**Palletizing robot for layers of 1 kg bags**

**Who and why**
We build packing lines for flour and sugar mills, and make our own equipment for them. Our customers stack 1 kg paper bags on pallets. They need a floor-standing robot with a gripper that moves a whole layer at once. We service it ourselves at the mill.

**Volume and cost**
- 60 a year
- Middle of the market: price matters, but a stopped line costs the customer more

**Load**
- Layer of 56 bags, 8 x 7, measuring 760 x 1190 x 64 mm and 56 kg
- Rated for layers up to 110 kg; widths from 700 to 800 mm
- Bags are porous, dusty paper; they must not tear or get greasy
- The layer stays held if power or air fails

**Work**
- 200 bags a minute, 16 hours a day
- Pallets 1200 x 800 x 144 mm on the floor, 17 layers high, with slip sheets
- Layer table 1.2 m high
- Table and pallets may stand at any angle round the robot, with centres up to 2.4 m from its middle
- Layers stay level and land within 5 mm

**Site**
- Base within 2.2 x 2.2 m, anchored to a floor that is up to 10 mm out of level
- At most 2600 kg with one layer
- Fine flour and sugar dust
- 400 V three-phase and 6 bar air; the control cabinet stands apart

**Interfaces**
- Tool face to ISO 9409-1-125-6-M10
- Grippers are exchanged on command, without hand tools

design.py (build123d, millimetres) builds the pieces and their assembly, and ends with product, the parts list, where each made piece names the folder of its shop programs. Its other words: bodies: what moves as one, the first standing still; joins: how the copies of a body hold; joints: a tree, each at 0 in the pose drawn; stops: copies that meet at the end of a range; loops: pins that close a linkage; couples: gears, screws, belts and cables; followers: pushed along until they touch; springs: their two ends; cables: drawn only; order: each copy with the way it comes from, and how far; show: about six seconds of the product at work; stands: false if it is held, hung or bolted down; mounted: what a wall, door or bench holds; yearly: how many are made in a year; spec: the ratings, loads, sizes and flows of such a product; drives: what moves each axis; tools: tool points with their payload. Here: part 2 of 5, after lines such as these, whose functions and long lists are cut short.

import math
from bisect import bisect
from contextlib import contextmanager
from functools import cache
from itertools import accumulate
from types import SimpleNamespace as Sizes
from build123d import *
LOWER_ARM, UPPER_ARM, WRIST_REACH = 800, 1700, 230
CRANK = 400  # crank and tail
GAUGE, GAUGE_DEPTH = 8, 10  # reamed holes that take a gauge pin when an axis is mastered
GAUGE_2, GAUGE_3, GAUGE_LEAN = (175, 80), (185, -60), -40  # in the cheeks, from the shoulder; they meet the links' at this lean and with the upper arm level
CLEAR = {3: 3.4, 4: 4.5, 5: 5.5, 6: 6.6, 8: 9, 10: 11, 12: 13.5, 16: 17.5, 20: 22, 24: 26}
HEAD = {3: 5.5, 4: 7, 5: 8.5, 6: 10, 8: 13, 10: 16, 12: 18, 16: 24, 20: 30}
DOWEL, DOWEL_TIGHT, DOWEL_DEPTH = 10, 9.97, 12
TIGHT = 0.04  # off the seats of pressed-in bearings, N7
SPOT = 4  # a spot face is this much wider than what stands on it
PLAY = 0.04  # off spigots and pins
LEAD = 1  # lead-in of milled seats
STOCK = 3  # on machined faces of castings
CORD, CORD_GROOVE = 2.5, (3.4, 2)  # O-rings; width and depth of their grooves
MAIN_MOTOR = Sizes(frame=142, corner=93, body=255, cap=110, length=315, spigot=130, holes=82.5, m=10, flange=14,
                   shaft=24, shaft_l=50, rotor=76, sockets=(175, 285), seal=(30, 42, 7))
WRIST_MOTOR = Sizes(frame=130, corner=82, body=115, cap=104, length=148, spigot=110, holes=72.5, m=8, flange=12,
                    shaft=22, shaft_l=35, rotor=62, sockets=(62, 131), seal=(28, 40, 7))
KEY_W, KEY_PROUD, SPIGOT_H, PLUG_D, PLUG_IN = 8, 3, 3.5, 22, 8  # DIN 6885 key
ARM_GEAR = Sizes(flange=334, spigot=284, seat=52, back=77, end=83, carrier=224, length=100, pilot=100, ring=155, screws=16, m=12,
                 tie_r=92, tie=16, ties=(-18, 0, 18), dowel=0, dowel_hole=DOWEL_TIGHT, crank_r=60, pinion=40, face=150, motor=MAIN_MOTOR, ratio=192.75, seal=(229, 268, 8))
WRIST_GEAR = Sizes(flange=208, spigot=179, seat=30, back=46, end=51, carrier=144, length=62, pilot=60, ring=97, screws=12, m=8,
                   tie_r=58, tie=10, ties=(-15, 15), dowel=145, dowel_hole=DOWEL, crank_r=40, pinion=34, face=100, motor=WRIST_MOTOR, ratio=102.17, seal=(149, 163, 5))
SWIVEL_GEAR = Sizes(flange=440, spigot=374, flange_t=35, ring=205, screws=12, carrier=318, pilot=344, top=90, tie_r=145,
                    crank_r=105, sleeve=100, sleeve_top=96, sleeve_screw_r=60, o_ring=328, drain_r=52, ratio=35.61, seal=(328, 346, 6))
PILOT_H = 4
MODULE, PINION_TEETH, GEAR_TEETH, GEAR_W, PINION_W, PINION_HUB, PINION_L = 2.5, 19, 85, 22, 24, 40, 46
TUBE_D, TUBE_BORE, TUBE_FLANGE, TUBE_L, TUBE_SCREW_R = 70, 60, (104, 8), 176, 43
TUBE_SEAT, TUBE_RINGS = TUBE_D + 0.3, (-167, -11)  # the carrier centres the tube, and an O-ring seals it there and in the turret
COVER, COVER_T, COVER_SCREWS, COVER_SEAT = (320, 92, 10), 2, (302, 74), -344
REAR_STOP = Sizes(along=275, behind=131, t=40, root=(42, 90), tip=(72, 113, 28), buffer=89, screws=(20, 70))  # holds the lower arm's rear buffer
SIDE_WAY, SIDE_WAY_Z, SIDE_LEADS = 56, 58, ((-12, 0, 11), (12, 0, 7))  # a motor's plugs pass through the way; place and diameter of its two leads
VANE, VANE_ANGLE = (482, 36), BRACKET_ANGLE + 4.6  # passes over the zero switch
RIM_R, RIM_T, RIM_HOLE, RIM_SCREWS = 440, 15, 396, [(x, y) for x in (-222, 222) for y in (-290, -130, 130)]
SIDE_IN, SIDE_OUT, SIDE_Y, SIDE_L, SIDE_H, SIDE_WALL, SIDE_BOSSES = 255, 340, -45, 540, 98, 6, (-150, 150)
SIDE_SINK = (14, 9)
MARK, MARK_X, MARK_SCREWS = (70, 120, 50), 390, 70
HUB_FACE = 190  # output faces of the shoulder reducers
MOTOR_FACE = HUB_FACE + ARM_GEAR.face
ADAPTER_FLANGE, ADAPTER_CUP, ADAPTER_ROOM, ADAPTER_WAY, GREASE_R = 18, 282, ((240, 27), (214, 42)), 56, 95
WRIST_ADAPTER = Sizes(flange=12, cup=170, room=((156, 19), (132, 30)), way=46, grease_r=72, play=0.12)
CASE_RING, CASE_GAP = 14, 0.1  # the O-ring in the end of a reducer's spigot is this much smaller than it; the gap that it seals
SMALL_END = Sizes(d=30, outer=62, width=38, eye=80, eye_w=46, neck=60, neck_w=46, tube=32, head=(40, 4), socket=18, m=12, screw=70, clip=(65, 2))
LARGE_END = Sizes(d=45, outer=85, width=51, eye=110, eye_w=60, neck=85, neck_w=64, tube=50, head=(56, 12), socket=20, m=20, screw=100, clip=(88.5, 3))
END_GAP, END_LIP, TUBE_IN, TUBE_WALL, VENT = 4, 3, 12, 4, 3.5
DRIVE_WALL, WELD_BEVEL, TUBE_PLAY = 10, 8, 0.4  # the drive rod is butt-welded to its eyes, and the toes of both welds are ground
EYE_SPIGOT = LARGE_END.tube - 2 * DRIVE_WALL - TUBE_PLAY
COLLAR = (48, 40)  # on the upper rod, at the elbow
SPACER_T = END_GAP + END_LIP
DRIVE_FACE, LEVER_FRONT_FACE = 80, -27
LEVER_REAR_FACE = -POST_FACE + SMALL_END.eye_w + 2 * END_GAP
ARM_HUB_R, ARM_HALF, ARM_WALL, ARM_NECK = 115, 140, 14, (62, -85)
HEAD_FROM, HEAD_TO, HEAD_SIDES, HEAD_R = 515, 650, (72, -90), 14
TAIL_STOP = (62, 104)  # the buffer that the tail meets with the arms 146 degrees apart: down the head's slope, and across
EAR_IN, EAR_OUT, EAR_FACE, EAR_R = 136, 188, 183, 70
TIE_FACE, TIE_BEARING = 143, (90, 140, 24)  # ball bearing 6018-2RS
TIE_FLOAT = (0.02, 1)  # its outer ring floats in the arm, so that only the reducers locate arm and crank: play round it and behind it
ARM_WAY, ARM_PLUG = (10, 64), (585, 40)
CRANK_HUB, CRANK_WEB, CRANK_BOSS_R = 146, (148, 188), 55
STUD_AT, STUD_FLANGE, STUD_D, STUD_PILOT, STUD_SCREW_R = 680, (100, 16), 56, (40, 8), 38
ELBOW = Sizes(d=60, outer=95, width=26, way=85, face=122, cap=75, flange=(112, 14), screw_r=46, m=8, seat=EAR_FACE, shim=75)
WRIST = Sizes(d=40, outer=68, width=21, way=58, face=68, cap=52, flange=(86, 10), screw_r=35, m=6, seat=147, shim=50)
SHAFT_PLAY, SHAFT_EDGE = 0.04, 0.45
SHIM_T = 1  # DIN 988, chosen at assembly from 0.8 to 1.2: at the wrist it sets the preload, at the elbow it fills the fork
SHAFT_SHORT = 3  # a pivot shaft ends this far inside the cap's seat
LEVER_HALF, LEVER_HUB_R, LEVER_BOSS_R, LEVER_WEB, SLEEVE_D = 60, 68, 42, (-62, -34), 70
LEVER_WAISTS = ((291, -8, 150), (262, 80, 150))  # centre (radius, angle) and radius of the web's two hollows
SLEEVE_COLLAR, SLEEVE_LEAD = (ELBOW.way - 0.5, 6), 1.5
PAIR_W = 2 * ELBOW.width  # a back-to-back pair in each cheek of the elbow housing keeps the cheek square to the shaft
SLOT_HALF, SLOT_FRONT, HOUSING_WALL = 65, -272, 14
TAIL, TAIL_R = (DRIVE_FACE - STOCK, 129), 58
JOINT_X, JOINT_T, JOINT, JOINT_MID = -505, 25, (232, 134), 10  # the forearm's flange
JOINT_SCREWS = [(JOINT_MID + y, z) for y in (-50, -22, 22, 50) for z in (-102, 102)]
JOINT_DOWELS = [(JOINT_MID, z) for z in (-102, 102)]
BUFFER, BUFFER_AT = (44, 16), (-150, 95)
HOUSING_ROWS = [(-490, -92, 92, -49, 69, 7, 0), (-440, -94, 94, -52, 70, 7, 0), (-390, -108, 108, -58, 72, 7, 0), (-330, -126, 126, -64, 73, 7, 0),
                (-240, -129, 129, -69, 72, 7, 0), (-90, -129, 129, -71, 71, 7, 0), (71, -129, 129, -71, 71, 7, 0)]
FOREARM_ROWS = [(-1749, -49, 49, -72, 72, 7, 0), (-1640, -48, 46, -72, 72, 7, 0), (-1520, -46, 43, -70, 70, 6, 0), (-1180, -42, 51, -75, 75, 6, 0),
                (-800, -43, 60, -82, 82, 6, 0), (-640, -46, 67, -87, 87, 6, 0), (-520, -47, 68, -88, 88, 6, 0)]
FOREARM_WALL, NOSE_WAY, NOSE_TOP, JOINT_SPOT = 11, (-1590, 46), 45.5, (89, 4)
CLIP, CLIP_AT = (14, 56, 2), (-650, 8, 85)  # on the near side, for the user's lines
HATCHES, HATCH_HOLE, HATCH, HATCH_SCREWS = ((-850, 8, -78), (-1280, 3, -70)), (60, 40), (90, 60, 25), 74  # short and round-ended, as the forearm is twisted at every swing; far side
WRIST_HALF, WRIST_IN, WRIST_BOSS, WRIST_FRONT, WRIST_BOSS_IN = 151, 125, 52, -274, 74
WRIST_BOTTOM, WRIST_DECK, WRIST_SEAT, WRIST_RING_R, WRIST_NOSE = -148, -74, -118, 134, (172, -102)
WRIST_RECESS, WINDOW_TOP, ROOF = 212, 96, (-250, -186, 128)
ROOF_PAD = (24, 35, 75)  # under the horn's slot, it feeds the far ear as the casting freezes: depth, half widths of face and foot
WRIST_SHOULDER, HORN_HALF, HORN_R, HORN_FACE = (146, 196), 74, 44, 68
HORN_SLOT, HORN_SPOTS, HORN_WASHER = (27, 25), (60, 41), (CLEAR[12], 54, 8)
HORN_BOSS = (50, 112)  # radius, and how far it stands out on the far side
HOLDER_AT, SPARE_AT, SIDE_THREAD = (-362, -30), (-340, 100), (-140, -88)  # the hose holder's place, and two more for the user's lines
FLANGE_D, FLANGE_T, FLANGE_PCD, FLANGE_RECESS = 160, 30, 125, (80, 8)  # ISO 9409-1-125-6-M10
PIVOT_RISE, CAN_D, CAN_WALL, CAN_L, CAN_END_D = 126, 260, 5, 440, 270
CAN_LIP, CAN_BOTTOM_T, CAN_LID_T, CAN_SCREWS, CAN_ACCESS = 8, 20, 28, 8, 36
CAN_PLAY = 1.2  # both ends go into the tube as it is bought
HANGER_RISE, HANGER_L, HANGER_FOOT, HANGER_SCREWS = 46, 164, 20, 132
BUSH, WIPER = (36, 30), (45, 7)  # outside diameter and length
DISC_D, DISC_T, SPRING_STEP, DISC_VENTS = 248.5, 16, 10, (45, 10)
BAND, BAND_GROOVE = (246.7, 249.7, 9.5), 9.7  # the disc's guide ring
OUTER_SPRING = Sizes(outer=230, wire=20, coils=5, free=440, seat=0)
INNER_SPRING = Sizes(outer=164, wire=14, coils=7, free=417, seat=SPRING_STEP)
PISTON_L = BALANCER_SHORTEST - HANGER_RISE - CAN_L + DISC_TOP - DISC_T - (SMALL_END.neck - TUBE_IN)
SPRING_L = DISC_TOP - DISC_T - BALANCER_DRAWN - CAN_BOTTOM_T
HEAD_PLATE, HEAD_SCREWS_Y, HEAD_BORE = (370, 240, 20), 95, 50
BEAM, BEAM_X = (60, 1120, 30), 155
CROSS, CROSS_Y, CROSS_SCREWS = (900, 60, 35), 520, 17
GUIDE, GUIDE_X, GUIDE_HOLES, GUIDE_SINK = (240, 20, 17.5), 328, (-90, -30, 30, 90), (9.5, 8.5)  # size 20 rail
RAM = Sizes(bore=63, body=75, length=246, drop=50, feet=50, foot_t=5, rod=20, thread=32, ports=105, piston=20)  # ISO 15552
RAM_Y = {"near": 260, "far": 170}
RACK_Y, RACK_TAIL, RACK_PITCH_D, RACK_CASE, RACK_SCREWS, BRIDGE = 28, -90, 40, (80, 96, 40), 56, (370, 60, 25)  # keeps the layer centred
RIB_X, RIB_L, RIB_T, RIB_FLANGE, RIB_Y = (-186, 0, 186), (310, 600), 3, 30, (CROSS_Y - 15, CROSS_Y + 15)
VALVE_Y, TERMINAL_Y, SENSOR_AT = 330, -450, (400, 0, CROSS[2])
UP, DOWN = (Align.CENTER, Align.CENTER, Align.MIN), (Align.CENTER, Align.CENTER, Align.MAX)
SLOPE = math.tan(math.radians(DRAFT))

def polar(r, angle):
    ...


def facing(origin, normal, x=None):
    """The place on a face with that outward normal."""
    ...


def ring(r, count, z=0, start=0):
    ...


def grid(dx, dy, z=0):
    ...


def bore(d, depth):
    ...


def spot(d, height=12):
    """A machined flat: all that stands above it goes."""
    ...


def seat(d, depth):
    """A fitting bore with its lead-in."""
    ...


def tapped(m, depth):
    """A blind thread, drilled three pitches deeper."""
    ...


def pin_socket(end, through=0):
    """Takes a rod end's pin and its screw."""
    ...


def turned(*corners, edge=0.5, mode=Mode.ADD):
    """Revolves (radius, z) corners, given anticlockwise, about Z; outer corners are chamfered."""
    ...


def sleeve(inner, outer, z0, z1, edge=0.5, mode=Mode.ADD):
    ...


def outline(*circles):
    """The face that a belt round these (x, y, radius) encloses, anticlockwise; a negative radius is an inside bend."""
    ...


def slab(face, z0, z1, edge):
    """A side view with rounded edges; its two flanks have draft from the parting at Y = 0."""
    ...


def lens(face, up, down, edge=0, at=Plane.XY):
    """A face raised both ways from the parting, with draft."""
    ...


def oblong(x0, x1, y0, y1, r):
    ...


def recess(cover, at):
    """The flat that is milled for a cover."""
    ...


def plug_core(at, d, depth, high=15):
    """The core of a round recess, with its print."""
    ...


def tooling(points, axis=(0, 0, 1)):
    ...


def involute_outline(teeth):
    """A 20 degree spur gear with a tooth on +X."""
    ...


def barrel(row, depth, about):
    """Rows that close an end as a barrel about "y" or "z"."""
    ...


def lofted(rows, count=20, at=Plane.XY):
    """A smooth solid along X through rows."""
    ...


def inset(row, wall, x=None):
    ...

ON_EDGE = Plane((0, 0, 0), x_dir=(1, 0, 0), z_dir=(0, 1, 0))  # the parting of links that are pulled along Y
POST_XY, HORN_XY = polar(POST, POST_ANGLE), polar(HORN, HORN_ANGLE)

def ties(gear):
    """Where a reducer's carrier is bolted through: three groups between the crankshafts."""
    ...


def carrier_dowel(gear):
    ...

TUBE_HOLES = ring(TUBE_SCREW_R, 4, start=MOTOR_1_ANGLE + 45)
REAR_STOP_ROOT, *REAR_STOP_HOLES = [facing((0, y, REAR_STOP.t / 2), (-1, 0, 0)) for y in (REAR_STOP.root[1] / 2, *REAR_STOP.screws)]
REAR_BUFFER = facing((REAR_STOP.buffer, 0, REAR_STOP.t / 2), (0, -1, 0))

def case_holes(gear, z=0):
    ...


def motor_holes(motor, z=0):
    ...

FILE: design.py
def rear_stop_outline(stock=0):
    """X runs in from the far cheek, Y away from the lower arm; it reaches over the motor of axis 1."""
    (root_l, root_w), (tip_from, tip_to, tip_w) = REAR_STOP.root, REAR_STOP.tip
    with BuildSketch() as side:
        Polygon((-stock, 0), (tip_to, 0), (tip_to, tip_w), (tip_from, tip_w), (root_l, root_w), (-stock, root_w), align=None)
        fillet([v for v in side.vertices() if v.X > 0 and v.Y > 0], 8)
    return side.sketch


def make_rear_stop():
    with BuildPart() as stop:
        extrude(rear_stop_outline(), REAR_STOP.t)
        with Locations(REAR_STOP_HOLES):
            tapped(16, 28)
        with Locations(REAR_BUFFER):
            tapped(8, 14)
    return stop.part


SIDES = [Pos(0, SIDE_Y) * Rot(0, 0, angle) for angle in (0, 180)]
SIDE_HOLES = [Pos(SIDE_OUT - 20, y) for y in SIDE_BOSSES]
SIDE_MOUTH = facing((SIDE_OUT, 0, SIDE_WAY_Z), (1, 0, 0))
MARK_HOLES = [Pos(0, side * MARK_SCREWS / 2) for side in (-1, 1)]


def rim_outline():
    with BuildSketch() as plan:
        Circle(RIM_R)
        with Locations(Rot(0, 0, VANE_ANGLE)):
            RectangleRounded(*VANE, 8, align=(Align.MIN, Align.CENTER))
    return plan.sketch


def make_turret_rim():
    """Closes the swivel base's drum from above."""
    with BuildPart() as rim:
        extrude(rim_outline(), -RIM_T)
        bore(RIM_HOLE, RIM_T)
        with Locations(RIM_SCREWS):
            bore(CLEAR[12], RIM_T)
        with Locations([side * at for side in SIDES for at in SIDE_HOLES]):
            bore(8, RIM_T)
        with Locations([Pos(MARK_X, 0) * at for at in MARK_HOLES]):
            bore(8, RIM_T)
    return rim.part


def side_cover_plan(wall):
    end, corner = SIDE_L / 2 - 26, SIDE_L / 2 - 75
    return outline((SIDE_IN + 14, -end, 14 - wall), (SIDE_OUT - 30, -corner, 30 - wall), (SIDE_OUT - 30, corner, 30 - wall), (SIDE_IN + 14, end, 14 - wall))


def side_cover_skin():
    """A hood over the shoulder motor's leads."""
    return lens(side_cover_plan(0), SIDE_H + STOCK, 0, 6, Plane.XY.offset(-STOCK))


def side_cover_core():
    with BuildPart() as core:
        add(lens(side_cover_plan(SIDE_WALL), SIDE_H + STOCK - SIDE_WALL, 20, 3, Plane.XY.offset(-STOCK)))
        with Locations(Pos(6, 0, -STOCK)), Locations(SIDE_HOLES):
            Cone(18, 19, SIDE_H, align=UP, mode=Mode.SUBTRACT)
    return core.part


def make_side_cover():
    with BuildPart() as cover:
        add(side_cover_skin())
        add(side_cover_core(), mode=Mode.SUBTRACT)
        with Locations(facing((SIDE_IN, 0, 0), (0, 0, -1))):
            spot(2 * SIDE_L)
        with Locations(Pos(0, 0, SIDE_H)), Locations(SIDE_HOLES):
            bore(CLEAR[8], SIDE_H)
            bore(*SIDE_SINK)
        with Locations(SIDE_MOUTH):
            bore(SIDE_WAY, SIDE_OUT - SIDE_IN)
    return cover.part


def make_zero_mark():
    """Stands over the seam strap when axis 1 is at zero."""
    with BuildPart() as mark:
        Box(*MARK, align=UP)
        with Locations(Pos(0, 0, MARK[2])), Locations(MARK_HOLES):
            bore(CLEAR[8], MARK[2])
    return mark.part


def make_window_cover():
    with BuildPart() as cover:
        with BuildSketch():
            RectangleRounded(*COVER)
            with Locations(grid(*COVER_SCREWS)):
                Circle(CLEAR[5] / 2, mode=Mode.SUBTRACT)
        extrude(amount=COVER_T)
    return cover.part


TUBE_GROOVES = [(TUBE_D - 2 * CORD_GROOVE[1], z - CORD_GROOVE[0] / 2, z + CORD_GROOVE[0] / 2) for z in TUBE_RINGS]


def make_cable_tube():
    flange, t = TUBE_FLANGE
    with BuildPart() as tube:
        r = (TUBE_D - PLAY) / 2
        turned((TUBE_BORE / 2, -TUBE_L), (r, -TUBE_L), (r, 0), (flange / 2, 0), (flange / 2, t), (TUBE_BORE / 2, t), edge=1)
        for root, z0, z1 in TUBE_GROOVES:
            sleeve(root, flange, z0, z1, edge=0, mode=Mode.SUBTRACT)
        with Locations(Pos(0, 0, t)), Locations(TUBE_HOLES):
            bore(CLEAR[6], t)
    return tube.part


def make_centre_gear():
    with BuildPart() as gear:
        extrude(involute_outline(GEAR_TEETH), GEAR_W, dir=(0, 0, 1))
        turned((0, 0), (SWIVEL_GEAR.sleeve / 2 + 0.5, 0), (SWIVEL_GEAR.sleeve / 2, 0.5), (SWIVEL_GEAR.sleeve / 2, GEAR_W), (0, GEAR_W), edge=0, mode=Mode.SUBTRACT)
        with Locations(ring(SWIVEL_GEAR.sleeve_screw_r, 6, GEAR_W)):
            bore(CLEAR[6], GEAR_W)
    return gear.part


PINION_SCREW = facing((0, PINION_HUB / 2, PINION_L - 10), (0, 1, 0))


def make_pinion():
    r = MAIN_MOTOR.shaft / 2
    with BuildPart() as pinion:
        extrude(involute_outline(PINION_TEETH), PINION_W, dir=(0, 0, 1))
        Cylinder(PINION_HUB / 2, PINION_L, align=UP)
        turned((0, 0), (r, 0), (r, PINION_L - 0.5), (r + 0.5, PINION_L), (0, PINION_L), edge=0, mode=Mode.SUBTRACT)
        Box(r + KEY_PROUD + 0.3, KEY_W, PINION_L, align=(Align.MIN, Align.CENTER, Align.MIN), mode=Mode.SUBTRACT)
        with Locations(PINION_SCREW):
            bore(6, PINION_HUB / 2)
    return pinion.part


ADAPTER_H = ARM_GEAR.face - ARM_GEAR.back
GREASE_HOLES = ring(GREASE_R, 4)


def adapter_skin():
    with BuildPart() as cup:
        turned((0, -STOCK), (ARM_GEAR.flange / 2, -STOCK), (ARM_GEAR.flange / 2 - 0.5, ADAPTER_FLANGE + STOCK), (ADAPTER_CUP / 2, ADAPTER_FLANGE + STOCK),
               (ADAPTER_CUP / 2 - 2, ADAPTER_H - 8), (ADAPTER_CUP / 2 - 12, ADAPTER_H + STOCK), (0, ADAPTER_H + STOCK), edge=0)
        with Locations((PIVOT_RISE, 0, ADAPTER_FLANGE)):
            Cone(26, 25, ADAPTER_H + STOCK - ADAPTER_FLANGE, align=UP)
    return cup.part


def adapter_core():
    (wide, shallow), (narrow, deep) = ADAPTER_ROOM
    with BuildPart() as core:
        turned((0, -20), (wide / 2, -20), (wide / 2 + 1, -STOCK), (wide / 2, shallow), (narrow / 2 + 1, shallow), (narrow / 2, deep), (0, deep), edge=0)
    return core.part


def make_motor_adapter():
    """Closes the reducer's grease chamber and carries the motor and the balancer's lower pin."""
    with BuildPart() as adapter:
        add(adapter_skin())
        add(adapter_core(), mode=Mode.SUBTRACT)
        with Locations(facing((0, 0, 0), (0, 0, -1))):
            spot(ARM_GEAR.flange + 10)
            seat(ARM_GEAR.spigot, ARM_GEAR.end - ARM_GEAR.back + CASE_GAP)
        with Locations(case_holes(ARM_GEAR, ADAPTER_FLANGE)):
            spot(HEAD[ARM_GEAR.m] + SPOT)
            bore(CLEAR[ARM_GEAR.m], ADAPTER_FLANGE)
        with Locations(Pos(0, 0, ADAPTER_H)):
            spot(ARM_GEAR.flange)
            seat(MAIN_MOTOR.spigot, SPIGOT_H + 0.5)
            bore(ADAPTER_WAY, ADAPTER_H)
            with Locations(motor_holes(MAIN_MOTOR)):
                tapped(MAIN_MOTOR.m, 18)
            with Locations(GREASE_HOLES):
                bore(10, ADAPTER_H)  # fill, drain and vents
            with Locations((PIVOT_RISE, 0)):
                pin_socket(SMALL_END)
    return adapter.part


# ======================================================================== lower arm, crank and balancers

def bolted_hub(at):
    """The face that a shoulder reducer's carrier is bolted to, round its pilot."""
    pilot = (ARM_GEAR.pilot - PLAY) / 2
    with BuildPart(mode=Mode.PRIVATE) as cut:
        turned((pilot, 0), (ARM_HUB_R + 10, 0), (ARM_HUB_R + 10, 20), (0, 20), (0, PILOT_H), (pilot - LEAD, PILOT_H), (pilot, PILOT_H - LEAD), edge=0)
    with Locations(at):
        add(cut.part, mode=Mode.SUBTRACT)
        with Locations(ties(ARM_GEAR)):
            tapped(ARM_GEAR.tie, 32)
        with Locations(carrier_dowel(ARM_GEAR)):
            bore(DOWEL, DOWEL_DEPTH)


ARM_HUB = facing((0, 0, -HUB_FACE), (0, 0, -1))
ARM_EARS = [facing((LOWER_ARM, 0, side * EAR_FACE), (0, 0, side)) for side in (-1, 1)]
ARM_STUDS = [facing((STUD_AT, 0, side * EAR_FACE), (0, 0, side)) for side in (-1, 1)]
ARM_PLUG_AT = facing((ARM_PLUG[0], HEAD_SIDES[0], 0), (0, 1, 0))
TIE_BOSS_R = TIE_BEARING[1] / 2 + 18
ARM_TOOLING = [(x, y, 0) for x, ys in ((150, (-70, 65)), (250, (-65, 55)), (360, (-58, 45)), (470, (-50, 32))) for y in ys]
STUD_HOLES = ring(STUD_SCREW_R, 4, start=45)
ARM_GAUGE = Rot(0, 0, -90 - GAUGE_LEAN) * facing((*GAUGE_2, -ARM_HALF), (0, 0, -1))
HEAD_HEEL, HEAD_CROWN = (HEAD_FROM + HEAD_R + 2, HEAD_SIDES[1] + HEAD_R), (HEAD_TO - HEAD_R, 0)  # centres of the slope's two corners
HEAD_SLOPE = math.degrees(math.atan2(-HEAD_HEEL[1], HEAD_CROWN[0] - HEAD_HEEL[0]))
TAIL_BUFFER = Pos(*HEAD_CROWN) * Rot(0, 0, HEAD_SLOPE) * facing((-TAIL_STOP[0], -HEAD_R, TAIL_STOP[1]), (0, -1, 0))


@cache
def lower_arm_skin():
    """A tapered box from the shoulder hub to a wide head, which forks into the elbow's ears."""
    (front, rear), (head_front, head_rear), r = ARM_NECK, HEAD_SIDES, HEAD_R
    beam = outline((0, 0, ARM_HUB_R), (HEAD_FROM, rear + r, r), (HEAD_FROM + 30, 0, r), (HEAD_FROM, front - r, r))
    heel = [(HEAD_FROM + r + 2, head_front - r, r), (HEAD_FROM + r - 4, 0, r), (*HEAD_HEEL, r)]
    head = outline(*heel, (*HEAD_CROWN, r), (HEAD_TO - r - 2, head_front - r, r))
    ear = outline(*heel, (HEAD_TO - 40, head_rear + r, r), (LOWER_ARM, 0, EAR_R), (HEAD_TO - r - 2, head_front - r, r))
    with BuildPart() as skin:
        add(slab(beam, -ARM_HALF, ARM_HALF, 12))
        extrude(head, EAR_IN + 20, both=True)
        for side in (-1, 1):
            add(slab(ear, *sorted((side * EAR_IN, side * EAR_OUT)), 8))
        with BuildSketch(mode=Mode.PRIVATE) as boss:
            Circle(ARM_HUB_R - 2)
        add(slab(boss.face(), -HUB_FACE - PILOT_H - STOCK - 1, -ARM_HALF + 20, 2))
        with BuildSketch(mode=Mode.PRIVATE) as boss:
            Circle(TIE_BOSS_R)
        add(slab(boss.face(), ARM_HALF - 30, TIE_FACE + STOCK + 1, 2))
    return skin.part


@cache
def lower_arm_prints():
    """The core leaves the casting at the hub's cable mouth and at the cable way in the head."""
    with BuildPart() as prints:
        add(lens(oblong(-ARM_HUB_R - 45, -5, -60, 60, 20), 25, ARM_HUB_R + 25, at=ON_EDGE))
        with Locations(facing((HEAD_FROM, 0, ARM_WAY[0]), (1, 0, 0))):
            Cylinder(ARM_WAY[1] / 2, HEAD_TO - HEAD_FROM + 30, align=UP)
        with Locations((HEAD_TO + 30, 0, ARM_WAY[0])):
            Sphere(ARM_WAY[1] / 2 + 2)
    return prints.part


@cache
def lower_arm_core():
    (front, rear), w, r = ARM_NECK, ARM_WALL, 10
    room = outline((0, 0, ARM_HUB_R - w), (HEAD_FROM + 25, rear + w + r + 2, r), (HEAD_TO - w - r - 8, 6, r), (HEAD_TO - w - r - 8, front - w - r - 8, r))
    with BuildPart() as core:
        extrude(room, ARM_HALF - w - 1, both=True)
        fillet([e for f in core.faces().filter_by(Plane.XY) for e in f.edges()], 8)
        with Locations((0, 0, TIE_FACE - TIE_BEARING[2] - 10)):
            Cylinder(TIE_BEARING[1] / 2 + 16, 40, align=UP, mode=Mode.SUBTRACT)
        Cylinder(TIE_BEARING[1] / 2 - 12, TIE_FACE + 25, align=UP)
        Cylinder(ARM_GEAR.tie_r - 24, HUB_FACE - 18, align=DOWN)
        add(lower_arm_prints())
    return core.part


def make_lower_arm():
    with BuildPart() as arm:
        add(lower_arm_skin())
        add(lower_arm_core(), mode=Mode.SUBTRACT)
        tooling(ARM_TOOLING)
        bolted_hub(ARM_HUB)
        with Locations((0, 0, TIE_FACE)):
            spot(2 * TIE_BOSS_R + 2 * SPOT)
            seat(TIE_BEARING[1] + TIE_FLOAT[0], TIE_BEARING[2] + TIE_FLOAT[1])
        with Locations(ARM_GAUGE):
            bore(GAUGE, GAUGE_DEPTH)
        with Locations(TAIL_BUFFER):
            bore(8, ARM_WALL + 10)
        with Locations(ARM_EARS):
            spot(ELBOW.flange[0] + SPOT)
            seat(ELBOW.cap, EAR_FACE - EAR_IN + 1)
            with Locations(ring(ELBOW.screw_r, 4, start=45)):
                tapped(ELBOW.m, 18)
        with Locations(ARM_STUDS):
            spot(STUD_FLANGE[0] + SPOT)
            seat(STUD_PILOT[0], STUD_PILOT[1] + 1)
            with Locations(STUD_HOLES):
                tapped(12, 28)
        with Locations(ARM_PLUG_AT):
            bore(24, HEAD_SIDES[0] - 20)  # inspection hole for the harness
    return arm.part


CRANK_PIN = facing((CRANK, 0, DRIVE_FACE), (0, 0, -1))
CRANK_PARTING = sum(CRANK_WEB) / 2
CRANK_TOOLING = [(x, side * y, 0) for x, y in ((150, 70), (240, 55), (325, 42)) for side in (-1, 1)]
BOSS_FLOOR = 52  # between a pin's face and the recess behind it
CRANK_STUB, CRANK_JOURNAL = TIE_FACE - TIE_BEARING[2], TIE_BEARING[0] + TIGHT / 2


@cache
def crank_skin():
    half = (CRANK_WEB[1] - CRANK_WEB[0]) / 2
    at = Plane.XY.offset(CRANK_PARTING)
    disc = lambda x, r: Face(Wire.make_circle(r, Plane.XY.shift_origin((x, 0, 0))))
    with BuildPart() as crank:
        add(lens(outline((0, 0, ARM_HUB_R - 6), (CRANK, 0, CRANK_BOSS_R - 4)), half, half, 5, at))
        add(lens(disc(0, ARM_HUB_R), HUB_FACE + STOCK - CRANK_PARTING, CRANK_PARTING - CRANK_HUB, 2, at))
        add(lens(disc(0, ARM_GEAR.pilot / 2 + 5), HUB_FACE + PILOT_H + STOCK - CRANK_PARTING, CRANK_PARTING - CRANK_STUB + STOCK, 0, at))
        add(lens(disc(CRANK, CRANK_BOSS_R), half + 3, CRANK_PARTING - DRIVE_FACE + STOCK, 2, at))
    return crank.part


def crank_cores():
    back = CRANK_WEB[1] + 3
    return [plug_core(Pos(CRANK, 0, back), 64, back - DRIVE_FACE - BOSS_FLOOR), plug_core(Pos(0, 0, CRANK_STUB - STOCK) * Rot(180, 0, 0), 60, 48)]


def make_crank():
    r = CRANK_JOURNAL / 2
    with BuildPart() as crank:
        add(crank_skin())
        add(crank_cores(), mode=Mode.SUBTRACT)
        tooling(CRANK_TOOLING)
        bolted_hub(Pos(0, 0, HUB_FACE))
        with Locations((*GAUGE_3, CRANK_WEB[1])):
            bore(GAUGE, GAUGE_DEPTH)
        turned((0, CRANK_STUB - 10), (r + 20, CRANK_STUB - 10), (r + 20, TIE_FACE), (r, TIE_FACE), (r, CRANK_STUB + LEAD), (r - LEAD, CRANK_STUB), (0, CRANK_STUB),
               edge=0, mode=Mode.SUBTRACT)
        with Locations(CRANK_PIN):
            spot(2 * CRANK_BOSS_R + SPOT)
            pin_socket(LARGE_END, through=BOSS_FLOOR)
    return crank.part


STUD_L = MOTOR_FACE - EAR_FACE


def make_balancer_stud():
    (flange, t), (pilot, pilot_h), r, e = STUD_FLANGE, STUD_PILOT, STUD_D / 2, SMALL_END
    with BuildPart() as stud:
        turned((0, -pilot_h), ((pilot - PLAY) / 2, -pilot_h), ((pilot - PLAY) / 2, 0), (flange / 2, 0), (flange / 2, t), (r, t), (r, t + 40), (r - 4, STUD_L),
               (e.d / 2, STUD_L), (e.d / 2, STUD_L - e.socket - 1), (0, STUD_L - e.socket - 1))
        with Locations((0, 0, STUD_L)):
            tapped(e.m, e.socket + 2 * e.m)
        with Locations(Pos(0, 0, t)), Locations(STUD_HOLES):
            bore(CLEAR[12], t)
    return stud.part


CAN_BORE = CAN_D - 2 * CAN_WALL
CAN_HOLES = [Rot(0, 0, 360 * (k + 0.5) / CAN_SCREWS) * facing((CAN_D / 2, 0, CAN_L - CAN_LIP - 11), (1, 0, 0)) for k in range(CAN_SCREWS)]
HANGER_HOLES = [Pos(side * HANGER_SCREWS / 2, 0) for side in (-1, 1)]
# Both ends of each spring are centred by a step: (radius, height) from the outer seat inward.
SPRING_SEATS = [(s.outer / 2 - s.wire - 1, s.seat + rise) for s in (OUTER_SPRING, INNER_SPRING) for rise in (0, SPRING_STEP)]
BUSH_SEAT = CAN_BOTTOM_T + SPRING_SEATS[-1][1]


def make_can_tube():
    with BuildPart() as tube:
        sleeve(CAN_BORE, CAN_D, CAN_LIP, CAN_L - CAN_LIP, edge=0)
        with Locations(CAN_HOLES):
            bore(CLEAR[8], CAN_WALL + 1)
    return tube.part


def make_can_bottom():
    """The bush goes in from above and the wiper from below, each against the land between them."""
    r, land, (wiper, wiper_l), (bush, bush_l) = (CAN_BORE - CAN_PLAY) / 2, SMALL_END.tube / 2 + 0.5, WIPER, BUSH
    with BuildPart() as end:
        turned((wiper / 2, 0), (CAN_END_D / 2, 0), (CAN_END_D / 2, CAN_LIP), (r, CAN_LIP), (r, CAN_BOTTOM_T),
               *((seat_r, CAN_BOTTOM_T + z) for seat_r, z in SPRING_SEATS), (bush / 2, BUSH_SEAT), (bush / 2, BUSH_SEAT - bush_l),
               (land, BUSH_SEAT - bush_l), (land, wiper_l), (wiper / 2, wiper_l), edge=1)
    return end.part


def make_can_lid():
    r, low = (CAN_BORE - CAN_PLAY) / 2, CAN_L - CAN_LID_T
    with BuildPart() as lid:
        turned((CAN_ACCESS / 2, low), (r, low), (r, CAN_L - CAN_LIP), (CAN_END_D / 2, CAN_L - CAN_LIP), (CAN_END_D / 2, CAN_L), (CAN_ACCESS / 2, CAN_L), edge=1)
        with Locations(CAN_HOLES):
            tapped(8, CAN_WALL + 18)
        with Locations(Pos(0, 0, CAN_L)), Locations(HANGER_HOLES):
            bore(16, CAN_LID_T)
    return lid.part


def make_piston_rod():
    with BuildPart() as rod:
        Cylinder(SMALL_END.tube / 2, PISTON_L, align=UP)
        with Locations((0, 0, PISTON_L)):
            tapped(16, 32)
    return rod.part


DISC_GROOVE = (BAND[0], (DISC_T - BAND_GROOVE) / 2, (DISC_T + BAND_GROOVE) / 2)

def make_spring_disc():
    """Its guide ring runs in the can, so that the rod is guided at two places."""
    r = SMALL_END.tube / 2 + 0.1
    with BuildPart() as disc:
        turned((r, -SPRING_SEATS[-1][1]), *((seat_r, -z) for seat_r, z in SPRING_SEATS[::-1]), (DISC_D / 2, 0), (DISC_D / 2, DISC_T),
               (CLEAR[16] / 2, DISC_T), (CLEAR[16] / 2, 0), (r, 0))
        sleeve(DISC_GROOVE[0], CAN_D, *DISC_GROOVE[1:], edge=0, mode=Mode.SUBTRACT)
        with Locations(ring(DISC_VENTS[0], 2, DISC_T)):
            bore(DISC_VENTS[1], DISC_T + SPRING_SEATS[-1][1])
    return disc.part


def coil(spring):
    with BuildPart() as part:
        sleeve(spring.outer - 2 * spring.wire, spring.outer, 0, SPRING_L - 2 * spring.seat, edge=0)
    return part.part


def make_outer_spring():
    return coil(OUTER_SPRING)


def make_inner_spring():
    return coil(INNER_SPRING)


# ======================================================================== rods and their ends

def bearing_bore(end):
    """From the top: a land, the circlip's groove (DIN 472), the seat and the lip that the bearing stops on."""
    groove, clip_t = end.clip
    with Locations((0, 0, end.eye_w)):
        seat(end.outer, end.eye_w - END_LIP)
        bore(end.outer - 7, end.eye_w)
    with Locations((0, 0, END_LIP + end.width)):
        spot(groove, clip_t + 0.15)


def eye_outline(end):
    half = end.neck_w / 2
    waist = math.sqrt((end.eye / 2 + 15) ** 2 - (half + 15) ** 2) + 0.01
    return outline((0, 0, end.eye / 2), (waist, -half - 15, -15), (end.neck - 2, 2 - half, 2), (end.neck - 2, half - 2, 2), (waist, half + 15, -15))


def eye_mouth(end):
    return facing((end.neck, 0, end.eye_w / 2), (1, 0, 0))


def make_small_eye():
    with BuildPart() as eye:
        extrude(eye_outline(SMALL_END), SMALL_END.eye_w)
        bearing_bore(SMALL_END)
        with Locations(eye_mouth(SMALL_END)):
            bore(SMALL_END.tube + TUBE_PLAY, TUBE_IN)
    return eye.part


def make_large_eye():
    """Its spigot centres the tube and backs the weld, which fills the bevel."""
    spigot, tube, clear, shoulder = EYE_SPIGOT / 2, LARGE_END.tube / 2, LARGE_END.eye / 2, -TUBE_IN - WELD_BEVEL
    with BuildPart() as waste:
        turned((tube, shoulder), (clear, shoulder), (clear, 0), (spigot - LEAD, 0), (spigot, -LEAD), (spigot, -TUBE_IN), (tube - WELD_BEVEL, -TUBE_IN), edge=0)
    with BuildPart() as eye:
        extrude(eye_outline(LARGE_END), LARGE_END.eye_w)
        bearing_bore(LARGE_END)
        with Locations(eye_mouth(LARGE_END)):
            add(waste.part, mode=Mode.SUBTRACT)
    return eye.part


def hanger_outline():
    half, r, foot = HANGER_L / 2, SMALL_END.eye / 2, HANGER_FOOT - HANGER_RISE
    return outline((0, 0, r), (-r - 11, foot + 11.01, -11), (2 - half, foot - 2, 2), (2 - half, 2 - HANGER_RISE, 2),
                   (half - 2, 2 - HANGER_RISE, 2), (half - 2, foot - 2, 2), (r + 11, foot + 11.01, -11))


def make_can_hanger():
    """Hangs the can on its stud and covers the lid's access hole."""
    with BuildPart() as hanger:
        extrude(hanger_outline(), SMALL_END.eye_w)
        bearing_bore(SMALL_END)
        with Locations(facing((0, HANGER_FOOT - HANGER_RISE, SMALL_END.eye_w / 2), (0, 1, 0))), Locations(HANGER_HOLES):
            bore(CLEAR[16], HANGER_FOOT)
    return hanger.part


def rod_length(end, centres):
    return centres - 2 * (end.neck - TUBE_IN)


def rod_tube(end, centres, wall=TUBE_WALL):
    with BuildPart() as tube:
        sleeve(end.tube - 2 * wall, end.tube, 0, rod_length(end, centres), edge=0)
        with Locations(facing((0, -end.tube / 2, 60), (0, -1, 0))):
            bore(VENT, wall + 1)  # vent
    return tube.part


def make_drive_rod():
    return rod_tube(LARGE_END, LOWER_ARM, DRIVE_WALL)


def make_lower_rod():
    return rod_tube(SMALL_END, LOWER_ARM)


def make_upper_rod():
    return rod_tube(SMALL_END, UPPER_ARM)


def make_rod_collar():
    with BuildPart() as collar:
        sleeve(SMALL_END.tube + 0.4, COLLAR[0], 0, COLLAR[1], edge=1.5)
    return collar.part


def screw_seat(end):
    """Height of the screw's head in a hollow pin, from the lug's face."""
    return SPACER_T + end.width + end.head[1] - end.m - 1


def hollow_pin(end):
    top = SPACER_T + end.width + end.head[1]
    r, head, under, way = (end.d - 0.01) / 2, end.head[0] / 2 - PLAY / 2, SPACER_T + end.width, CLEAR[end.m] / 2
    with BuildPart() as pin:
        turned((way, -end.socket), (r, -end.socket), (r, under), (head, under), (head, top), (HEAD[end.m] / 2 + 1, top), (HEAD[end.m] / 2 + 1, screw_seat(end)), (way, screw_seat(end)))
    return pin.part


def make_small_pin():
    return hollow_pin(SMALL_END)


def make_large_pin():
    return hollow_pin(LARGE_END)


def make_horn_pin():
    """Its long head lies in the horn's near ear; a screw draws its shank into the far one."""
    e, tip, top = SMALL_END, 1 - HORN_HALF - LEVER_FRONT_FACE, HORN_FACE - LEVER_FRONT_FACE
    r, head, under = (e.d - 0.01) / 2, e.head[0] / 2 - PLAY / 2, SPACER_T + e.width
    with BuildPart() as pin:
        turned((0, tip), (r, tip), (r, under), (head, under), (head, top), (0, top))
        with Locations(facing((0, 0, tip), (0, 0, -1))):
            tapped(e.m, 24)
    return pin.part


def make_horn_washer():
    with BuildPart() as washer:
        sleeve(*HORN_WASHER[:2], 0, HORN_WASHER[2])
    return washer.part


def spacer(inner, outer, length):
    with BuildPart() as part:
        sleeve(inner + 0.1, outer, 0, length)
    return part.part


def make_small_spacer():
    return spacer(SMALL_END.d, SMALL_END.head[0] - 1, SPACER_T)


def make_large_spacer():
    return spacer(LARGE_END.d, LARGE_END.head[0] - 1, SPACER_T)


# ======================================================================== elbow, upper arm and wrist

def pivot_cap(pivot):
    """Carries the shaft in an ear and presses, through a shim, on the bearing's inner ring."""
    (flange, t), r, deep = pivot.flange, (pivot.cap - PLAY) / 2, pivot.face + SHIM_T - pivot.seat
    with BuildPart() as cap:
        turned((pivot.d / 2, deep), (r, deep), (r, 0), (flange / 2, 0), (flange / 2, t), (CLEAR[12] / 2, t), (CLEAR[12] / 2, -SHAFT_SHORT), (pivot.d / 2, -SHAFT_SHORT))
        with Locations(ring(pivot.screw_r, 4, t, start=45)):
            bore(CLEAR[pivot.m], t)
    return cap.part


def pivot_shaft(pivot):
    half = pivot.seat - SHAFT_SHORT
    with BuildPart() as shaft:
        sleeve(0, pivot.d - SHAFT_PLAY, -half, half, edge=SHAFT_EDGE)
        with Locations([facing((0, 0, side * half), (0, 0, side)) for side in (-1, 1)]):
            tapped(12, 24)
    return shaft.part


def make_elbow_cap():
    return pivot_cap(ELBOW)


def make_wrist_cap():
    return pivot_cap(WRIST)


def make_elbow_shaft():
    return pivot_shaft(ELBOW)


def make_wrist_shaft():
    return pivot_shaft(WRIST)


# The bearings are gauged in their castings. The sleeve is ground 0.04 under the gauged length, which preloads the lever's pair.
# The housing's two pairs have their preload once their inner rings are clamped; the spacers are ground to fill the gaps beside the lever's.
SPACER_L, SLEEVE_L = ELBOW.face - PAIR_W - LEVER_HALF, 2 * (LEVER_HALF - ELBOW.width)


def distance_section(length, collar=None, stock=0):
    """Half section with a lead-in for the shaft at each end; a collar keeps the piece central in its bore until the shaft is in."""
    inner, outer, low, high, edge = (ELBOW.d + 0.1) / 2, SLEEVE_D / 2, -stock, length + stock, 0.5
    lead, waist = SLEEVE_LEAD + stock, []
    if collar:
        r, short = collar[0] / 2, collar[1]
        waist = [(outer, short), (r - 2, short), (r, short + 2), (r, length - short - 2), (r - 2, length - short), (outer, length - short)]
    return [(inner + lead, low), (outer - edge - stock, low), (outer, edge), *waist, (outer, length - edge), (outer - edge - stock, high),
            (inner + lead, high), (inner, high - lead), (inner, low + lead)]


def make_elbow_spacer():
    """It rides on the dummy shaft until the elbow shaft is in."""
    with BuildPart() as part:
        turned(*distance_section(SPACER_L), edge=0)
    return part.part


def make_elbow_sleeve():
    with BuildPart() as part:
        turned(*distance_section(SLEEVE_L, SLEEVE_COLLAR), edge=0)
    return part.part


def both_faces(half, x=0):
    return [facing((x, 0, side * half), (0, 0, side)) for side in (-1, 1)]


LEVER_PARTING = sum(LEVER_WEB) / 2
LEVER_FRONT = Pos(*HORN_XY, LEVER_FRONT_FACE)
LEVER_REAR = facing((*POST_XY, LEVER_REAR_FACE), (0, 0, -1))
LEVER_BOSS_L = 48
LEVER_TOOLING = [(-160, 145, 0), (-90, 50, 0), (-50, 90, 0), (50, 85, 0), (110, 35, 0), (180, 100, 0), (300, 135, 0)]


@cache
def lever_skin():
    """Two arms on one hub: it passes the turret's level on from the lower rod to the upper one."""
    half, at = (LEVER_WEB[1] - LEVER_WEB[0]) / 2, Plane.XY.offset(LEVER_PARTING)
    disc = lambda xy, r: Face(Wire.make_circle(r, Plane.XY.shift_origin((*xy, 0))))
    under, over = [(*polar(far, angle), -r) for far, angle, r in LEVER_WAISTS]
    web = outline((0, 0, LEVER_HUB_R - 3), under, (*POST_XY, LEVER_BOSS_R - 3), over, (*HORN_XY, LEVER_BOSS_R - 3))
    with BuildPart() as lever:
        add(lens(web, half, half, 5, at))
        add(lens(disc((0, 0), LEVER_HUB_R), LEVER_HALF + STOCK - LEVER_PARTING, LEVER_HALF + STOCK + LEVER_PARTING, 0, at))
        add(lens(disc(HORN_XY, LEVER_BOSS_R), LEVER_FRONT_FACE + STOCK - LEVER_PARTING, LEVER_PARTING - LEVER_FRONT_FACE + LEVER_BOSS_L, 2, at))
        add(lens(disc(POST_XY, LEVER_BOSS_R), half + 3, LEVER_PARTING - LEVER_REAR_FACE + STOCK, 2, at))
    return lever.part


def lever_cores():
    back = LEVER_WEB[1] + 3
    return [plug_core(Pos(*POST_XY, back), 48, back - LEVER_REAR_FACE - BOSS_FLOOR),
            lens(Face(Wire.make_circle(ELBOW.way / 2 - STOCK)), LEVER_HALF + 20 - LEVER_PARTING, LEVER_HALF + 20 + LEVER_PARTING, 0, Plane.XY.offset(LEVER_PARTING))]


def make_elbow_lever():
    with BuildPart() as lever:
        add(lever_skin())
        add(lever_cores(), mode=Mode.SUBTRACT)
        tooling(LEVER_TOOLING)
        with Locations(both_faces(LEVER_HALF)):
            spot(2 * LEVER_HUB_R + SPOT)
            seat(ELBOW.outer - TIGHT, ELBOW.width)
            bore(ELBOW.way, LEVER_HALF)
        with Locations(LEVER_FRONT):
            spot(2 * LEVER_BOSS_R + SPOT)
            pin_socket(SMALL_END, through=LEVER_BOSS_L)
        with Locations(LEVER_REAR):
            spot(2 * LEVER_BOSS_R + SPOT)
            pin_socket(SMALL_END, through=BOSS_FLOOR)
    return lever.part


TAIL_PIN = facing((CRANK, 0, DRIVE_FACE), (0, 0, -1))
HOUSING_TOOLING = [(x, y, 0) for x in (-310, -205, 130, 290) for y in (-28, 28)]
BUFFERS = [facing((BUFFER_AT[0], -66, side * BUFFER_AT[1]), (0, -1, 0)) for side in (-1, 1)]


def joint_places(points, way):
    return [facing((JOINT_X, y, z), (way, 0, 0)) for y, z in points]


@cache
def housing_skin():
    """The upper arm's root: a flange, a body that swells to the elbow, and the tail on the near side."""
    wide, high = JOINT
    with BuildPart() as skin:
        add(lofted([*HOUSING_ROWS[:-1], *barrel(HOUSING_ROWS[-1], -HOUSING_ROWS[-1][4], "y")[::-1]], 40, ON_EDGE))
        add(slab(outline((-30, 0, TAIL_R + 4), (CRANK, 0, TAIL_R), (CRANK - 110, 6, TAIL_R + 2)), TAIL[0], TAIL[1] + 2, 12))
        add(lens(oblong(JOINT_X - STOCK, JOINT_X + JOINT_T, -wide / 2, wide / 2, 5), JOINT_MID + high / 2, high / 2 - JOINT_MID, 3, ON_EDGE))
        add([plug_core(at * Pos(0, 0, 10), BUFFER[0] + SPOT, 10) for at in BUFFERS], mode=Mode.SUBTRACT)
    return skin.part


@cache
def housing_core():
    """The slot for the lever, the rooms beside it, the bearings' holes and the cable way to the flange."""
    rows = HOUSING_ROWS
    with BuildPart() as core:
        add(lens(oblong(SLOT_FRONT, 100, -SLOT_HALF, SLOT_HALF, 12), 100, 100, at=ON_EDGE))
        add(lofted([inset(rows[0], HOUSING_WALL, JOINT_X - 40), *(inset(row, HOUSING_WALL + 2) for row in rows[1:5]), inset(rows[5], HOUSING_WALL + 4, -72)], 16, ON_EDGE))
        Cylinder(ELBOW.way / 2 - STOCK, 2 * ELBOW.face + 50)
    return core.part


def make_elbow_housing():
    with BuildPart() as housing:
        add(housing_skin())
        add(housing_core(), mode=Mode.SUBTRACT)
        tooling(HOUSING_TOOLING)
        with Locations(both_faces(ELBOW.face)):
            spot(ELBOW.flange[0] + SPOT, 14)
            seat(ELBOW.outer - TIGHT, PAIR_W)
            bore(ELBOW.way, ELBOW.face)
        with Locations(TAIL_PIN):
            spot(2 * TAIL_R + SPOT)
            pin_socket(LARGE_END, through=TAIL[1] + 2 - DRIVE_FACE)
        with Locations(joint_places([(JOINT_MID, 0)], -1)):
            spot(2 * JOINT[0])
        with Locations(joint_places(JOINT_SCREWS, -1)):
            bore(12, JOINT_T + 1)
        with Locations(joint_places(JOINT_DOWELS, -1)):
            bore(DOWEL_TIGHT, DOWEL_DEPTH)
        with Locations(BUFFERS):
            bore(8, HOUSING_WALL + 6)
    return housing.part


JOINT_SEATS = [at * Pos(0, 0, JOINT_T - JOINT_SPOT[1]) for at in joint_places(JOINT_SCREWS, -1)]
HATCH_PLACES = [facing(at, (0, 0, -1)) for at in HATCHES]
HATCH_HOLES = [Pos(side * HATCH_SCREWS / 2, 0) for side in (-1, 1)]


@cache
def forearm_skin():
    wide, high = JOINT
    nose = FOREARM_ROWS[0]
    with BuildPart() as skin:
        add(lofted([inset(nose, 3, -UPPER_ARM), *FOREARM_ROWS[1:]], 20))
        with BuildSketch(mode=Mode.PRIVATE) as boss:
            with Locations((-UPPER_ARM, 0)):
                Circle(-UPPER_ARM - nose[0])
        add(lens(boss.face(), nose[4], nose[4], 2))
        add(lens(oblong(JOINT_X - JOINT_T, JOINT_X + JOINT_SPOT[1], JOINT_MID - high / 2, JOINT_MID + high / 2, 8), wide / 2, wide / 2, 3))
    return skin.part


@cache
def forearm_core():
    """The room, with its prints at the flange, the two hatches and the cable way by the nose."""
    rows = FOREARM_ROWS
    with BuildPart() as core:
        add(lofted([*(inset(row, FOREARM_WALL) for row in rows[1:]), inset(rows[-1], FOREARM_WALL, JOINT_X + 50)], 20))
        long, high = HATCH_HOLE
        for x, y, z in HATCHES:
            add(lens(outline(*((x + side * (long - high) / 2, y, high / 2) for side in (-1, 1))), 0, 30 - z))
        with Locations(facing((NOSE_WAY[0], 0, 0), (0, 1, 0))):
            Cylinder(NOSE_WAY[1] / 2, 70, align=UP)
        with Locations((NOSE_WAY[0], 78, 0)):
            Sphere(NOSE_WAY[1] / 2 + 2)
    return core.part


def nose_core():
    return lens(Face(Wire.make_circle(WRIST.way / 2 - STOCK)), WRIST.face + 25, WRIST.face + 25, at=Plane.XY.shift_origin((-UPPER_ARM, 0, 0)))


def make_forearm():
    with BuildPart() as forearm:
        add(forearm_skin())
        add(forearm_core(), mode=Mode.SUBTRACT)
        with Locations(both_faces(WRIST.face, -UPPER_ARM)):
            spot(2 * WRIST_BOSS + 2 * SPOT)
            seat(WRIST.outer - TIGHT, WRIST.width)
            bore(WRIST.way, WRIST.face)
        with Locations(joint_places([(JOINT_MID, 0)], 1)):
            spot(2 * JOINT[0])
        with Locations(joint_places(JOINT_SCREWS, 1)):
            bore(CLEAR[12], JOINT_T + 1)
        with Locations(both_faces(JOINT_SPOT[0], JOINT_X - JOINT_T + JOINT_SPOT[1] - 10)):
            Box(20, 2 * JOINT[1], JOINT[0], align=UP, mode=Mode.SUBTRACT)  # under the screws' heads
        with Locations(joint_places(JOINT_DOWELS, 1)):
            bore(DOWEL, DOWEL_DEPTH)
        for at in HATCH_PLACES:
            extrude(recess(HATCH, at), 12, mode=Mode.SUBTRACT)
        with Locations(HATCH_PLACES), Locations(HATCH_HOLES):
            bore(5, FOREARM_WALL + 2)
        with Locations(CLIP_AT):
            spot(2 * CLIP[0])
            bore(6, FOREARM_WALL + 2)
    return forearm.part


def make_hatch_cover():
    with BuildPart() as cover:
        with BuildSketch():
            RectangleRounded(*HATCH)
            with Locations(HATCH_HOLES):
                Circle(CLEAR[5] / 2, mode=Mode.SUBTRACT)
        extrude(amount=COVER_T)
    return cover.part


AXIS_4 = facing((-WRIST_REACH, 0, 0), (0, 1, 0))
HORN_PIN = Pos(*HORN_XY, LEVER_FRONT_FACE)
HORN_EARS = [Pos(*HORN_XY) * face for face in both_faces(HORN_HALF)]
HOLDER, SPARE = (facing((x, WRIST_DECK - 4, z), (0, 1, 0)) for x, z in (HOLDER_AT, SPARE_AT))
WRIST_TOOLING = [(x, y, 0) for x in (-240, -90) for y in (-35, 60)]
WRIST_UNDERSIDE, WRIST_DRIVE_SEAT = (AXIS_4 * facing((0, 0, z), (0, 0, -1)) for z in (WRIST_BOTTOM, WRIST_SEAT))


@cache
def wrist_skin():
    """Two side plates on a round deck, bridged by a roof that narrows to the horn."""
    low, high = WRIST_SHOULDER
    side = outline((0, 0, WRIST_BOSS), (-125, 112, 30), (-144, 190, -30), (*HORN_XY, HORN_R), (WRIST_FRONT + 14, low, 14),
                   (WRIST_FRONT + 14, WRIST_BOTTOM + 20, 14), (-120, WRIST_BOTTOM + 46, 40), (-70, -100, 26), (-14, -82, -26))
    with BuildPart() as skin:
        add(lens(side, WRIST_HALF, WRIST_HALF, 8))
        for way in (-1, 1):
            with BuildSketch(Plane.YZ):
                Polygon((low - 10, way * (WRIST_HALF + 10)), (high, way * HORN_HALF), (300, way * HORN_HALF), (300, way * (WRIST_HALF + 10)), align=None)
            extrude(amount=400, both=True, mode=Mode.SUBTRACT)
        add(lens(Face(Wire.make_circle(HORN_BOSS[0], Plane.XY.shift_origin((*HORN_XY, 0)))), HORN_HALF, HORN_BOSS[1], 6))
        with BuildPart(mode=Mode.PRIVATE) as deck:
            nose_r, nose_low = WRIST_NOSE
            bottom, half = WRIST_BOTTOM - STOCK - 2, WRIST_HALF - 2
            turned((0, bottom - 1), (WRIST_RING_R, bottom - 1), (WRIST_RING_R, nose_low - 14), (nose_r - 8, nose_low), (nose_r, nose_low + 8),
                   (nose_r, WRIST_DECK - 6), (nose_r - 7, WRIST_DECK + 2), (0, WRIST_DECK + 2), edge=0)
            with BuildSketch(Plane.YZ):
                Polygon((0, bottom), (half, bottom + half * SLOPE), (half, WRIST_DECK + 1 - half * SLOPE), (0, WRIST_DECK + 1),
                        (-half, WRIST_DECK + 1 - half * SLOPE), (-half, bottom + half * SLOPE), align=None)
            extrude(amount=2 * nose_r, both=True, mode=Mode.INTERSECT)
        add(deck.part.moved(AXIS_4))
    return skin.part


@cache
def wrist_prints():
    front, rear, ceiling = ROOF
    r = 8
    room = outline((-420, WRIST_DECK + r - 3, r), (-112, WRIST_DECK - 23, -20), (-60, WRIST_BOTTOM - 10, r), (80, WRIST_BOTTOM - 10, r), (80, 200, r),
                   (rear + 32, 200, r), (rear - r, ceiling + r, -r), (front + r, ceiling - r, r), (front - r, WINDOW_TOP + r + 1, -r), (-420, WINDOW_TOP - r, r))
    with BuildPart() as prints:
        add(lens(room, WRIST_IN, WRIST_IN, 5))
        with BuildPart(mode=Mode.SUBTRACT):
            deep, face, foot = ROOF_PAD
            extrude(oblong(front - 2 * r, rear - r, ceiling - deep, ceiling + r, r), foot, both=True)
            with BuildSketch(Plane.YZ):
                Polygon((ceiling - deep, face), (ceiling - deep, -face), (ceiling, -foot), (ceiling + r, 0), (ceiling, foot), align=None)
            extrude(amount=400, both=True, mode=Mode.INTERSECT)
        fillet(prints.edges(Select.NEW), r / 2)
        add(lens(oblong(-300, -140, HORN_XY[1] - 47, 270, 8), *HORN_SLOT))
        add(lens(Face(Wire.make_circle(SMALL_END.d / 2 - STOCK)), 0, HORN_BOSS[1], at=Plane.XY.shift_origin((*HORN_XY, 0))))
        add(plug_core(HORN_EARS[0] * Pos(0, 0, HORN_BOSS[1] - HORN_HALF), HORN_SPOTS[0] - 2 * STOCK, HORN_BOSS[1] - HORN_HALF - STOCK))
    return prints.part


@cache
def wrist_core():
    with BuildPart() as core:
        add(lens(oblong(-WRIST_REACH + 30, -40, WRIST_BOTTOM + 1, WRIST_DECK + 20, 2), WRIST_IN - 1, WRIST_IN - 1))
        with Locations(AXIS_4):
            Cylinder(WRIST_RING_R - 0.5, 400, mode=Mode.SUBTRACT)
        add(wrist_prints())
        with Locations(HOLDER, SPARE):
            Cylinder(18, 10, align=UP)
        with Locations([facing((0, 0, side * WRIST_BOSS_IN), (0, 0, side)) for side in (-1, 1)]):
            Cone(WRIST_BOSS - 12, WRIST_BOSS - 5, WRIST_IN - WRIST_BOSS_IN + 1, align=UP, mode=Mode.SUBTRACT)
        add(lens(Face(Wire.make_circle(WRIST.cap / 2 - STOCK)), WRIST_HALF + 20, WRIST_HALF + 20))
        with Locations(AXIS_4 * Pos(0, 0, WRIST_DECK + 10)):
            Cylinder(WRIST_ADAPTER.cup / 2 - 4, WRIST_DECK - WRIST_BOTTOM, align=DOWN)
        with Locations(WRIST_DRIVE_SEAT * Pos(0, 0, STOCK)):
            Cylinder(WRIST_RECESS / 2 - STOCK, WRIST_SEAT - WRIST_BOTTOM + 27, align=UP)
    return core.part


def make_wrist_housing():
    with BuildPart() as wrist:
        add(wrist_skin())
        add(wrist_core(), mode=Mode.SUBTRACT)
        tooling(WRIST_TOOLING)
        with Locations(both_faces(WRIST.seat)):
            spot(WRIST.flange[0] + SPOT)
            seat(WRIST.cap, WRIST.seat - WRIST_BOSS_IN + 1)
            with Locations(ring(WRIST.screw_r, 4, start=45)):
                tapped(WRIST.m, 18)
        for ear, d in zip(HORN_EARS, (SMALL_END.d, SMALL_END.head[0])):
            with Locations(ear):
                spot(HORN_SPOTS[0], 60)
                seat(d, HORN_HALF)
        with Locations(HORN_PIN):
            spot(HORN_SPOTS[1], 6)
        with Locations(WRIST_UNDERSIDE):
            spot(2 * WRIST_RING_R + SPOT)
            bore(WRIST_RECESS, WRIST_SEAT - WRIST_BOTTOM)
            with Locations((-(WRIST_RECESS / 2 + WRIST_RING_R) / 2, 0)):
                bore(GAUGE, GAUGE_DEPTH)  # an angle gauge with two pins joins this hole to the tool flange's when axis 4 is at zero
        with Locations(WRIST_DRIVE_SEAT):
            seat(WRIST_ADAPTER.cup, WRIST_DECK - WRIST_SEAT + 3)
            with Locations(case_holes(WRIST_GEAR)):
                tapped(WRIST_GEAR.m, 20)
        with Locations(HOLDER, SPARE):
            tapped(8, 16)
        with Locations((*SIDE_THREAD, WRIST_HALF)):
            tapped(10, 14)
    return wrist.part


WRIST_ADAPTER_H = WRIST_GEAR.face - WRIST_GEAR.back
WRIST_GREASE = ring(WRIST_ADAPTER.grease_r, 2, WRIST_ADAPTER_H, start=90)


def make_wrist_adapter():
    gear, (wide, shallow), (narrow, deep) = WRIST_GEAR, *WRIST_ADAPTER.room
    recess, cup, way, top = gear.end - gear.back + CASE_GAP, (WRIST_ADAPTER.cup - WRIST_ADAPTER.play) / 2, WRIST_ADAPTER.way / 2, WRIST_ADAPTER_H
    with BuildPart() as adapter:
        turned((gear.spigot / 2, 0), (gear.flange / 2, 0), (gear.flange / 2, WRIST_ADAPTER.flange), (cup, WRIST_ADAPTER.flange), (cup, top),
               (WRIST_MOTOR.spigot / 2, top), (WRIST_MOTOR.spigot / 2, top - SPIGOT_H - 0.5), (way, top - SPIGOT_H - 0.5), (way, deep), (narrow / 2, deep),
               (narrow / 2, shallow), (wide / 2, shallow), (wide / 2, recess), (gear.spigot / 2, recess))
        with Locations(case_holes(gear, WRIST_ADAPTER.flange)):
            bore(CLEAR[gear.m], WRIST_ADAPTER.flange)
        with Locations(motor_holes(WRIST_MOTOR, top)):
            tapped(WRIST_MOTOR.m, 15)
        with Locations(WRIST_GREASE):
            bore(10, top - shallow)  # fill and vent
    return adapter.part


FLANGE_HOLES = ring(FLANGE_PCD / 2, 6)
FLANGE_DOWEL = Pos(*polar(FLANGE_PCD / 2, 30))


def make_tool_flange():
    """Its lower face is ISO 9409-1-125-6-M10."""
    pilot, (recess, deep) = (WRIST_GEAR.pilot - PLAY) / 2, FLANGE_RECESS
    with BuildPart() as flange:
        turned((0, deep - FLANGE_T), (recess / 2, deep - FLANGE_T), (recess / 2, -FLANGE_T), (FLANGE_D / 2, -FLANGE_T), (FLANGE_D / 2, 0), (pilot, 0), (pilot, PILOT_H), (0, PILOT_H))
        with Locations(ties(WRIST_GEAR)):
            tapped(WRIST_GEAR.tie, 18)
        with Locations(carrier_dowel(WRIST_GEAR)):
            bore(DOWEL_TIGHT, DOWEL_DEPTH)
        with Locations(facing((0, -FLANGE_D / 2, -FLANGE_T / 2), (0, -1, 0))):
            bore(GAUGE, GAUGE_DEPTH)
        with Locations(facing((0, 0, -FLANGE_T), (0, 0, -1))):
            with Locations(FLANGE_HOLES):
                tapped(10, 18)
            with Locations(FLANGE_DOWEL):
                bore(DOWEL, DOWEL_DEPTH)  # H7; the pin is pressed into the tool changer
    return flange.part


# ======================================================================== gripper

def make_head_plate():
    with BuildPart() as plate:
        with BuildSketch():
            RectangleRounded(*HEAD_PLATE[:2], 20)
        extrude(amount=-HEAD_PLATE[2])
        with Locations(*FLANGE_HOLES, *grid(2 * BEAM_X, 2 * HEAD_SCREWS_Y)):
            bore(CLEAR[10], HEAD_PLATE[2])
        seat(HEAD_BORE, HEAD_PLATE[2])  # takes the tool changer's pilot
        with Locations(FLANGE_DOWEL):
            bore(DOWEL_TIGHT, HEAD_PLATE[2])
    return plate.part


def make_long_beam():
    with BuildPart() as beam:
        Box(*BEAM, align=UP)
        with Locations([(0, side * HEAD_SCREWS_Y, BEAM[2]) for side in (-1, 1)]):
            tapped(10, 18)
        with Locations([(0, y, BEAM[2]) for y in (VALVE_Y, TERMINAL_Y)]):
            tapped(6, 14)
        pairs = [(CROSS_Y, CROSS_SCREWS), (0, CROSS_SCREWS), *((y, RAM.feet / 2) for y in RAM_Y.values())]
        below = sorted({side * y + step * gap for side in (-1, 1) for step in (-1, 1) for y, gap in pairs})
        with Locations([facing((0, y, 0), (0, 0, -1)) for y in below]):
            tapped(8, 18)
    return beam.part


def make_cross_beam():
    with BuildPart() as beam:
        Box(*CROSS, align=UP)
        with Locations(facing((0, 0, 0), (0, 0, -1))):
            with Locations(grid(2 * BEAM_X, 2 * CROSS_SCREWS)):
                bore(CLEAR[8], CROSS[2])
            with Locations([(side * (GUIDE_X + x), 0) for side in (-1, 1) for x in GUIDE_HOLES]):
                tapped(5, 14)
            with Locations([(x, y - CROSS_Y) for x in RIB_X for y in RIB_Y]):
                tapped(5, 12)
        with Locations(SENSOR_AT):
            tapped(6, 12)
    return beam.part


RACK_HOLES = [Pos(side * RACK_SCREWS / 2, 0) for side in (-1, 1)]


def make_rack_bridge():
    with BuildPart() as bridge:
        Box(*BRIDGE, align=UP)
        with Locations(facing((0, 0, 0), (0, 0, -1))):
            with Locations(grid(2 * BEAM_X, 2 * CROSS_SCREWS)):
                bore(CLEAR[8], BRIDGE[2])
            with Locations(RACK_HOLES):
                tapped(8, 18)
    return bridge.part
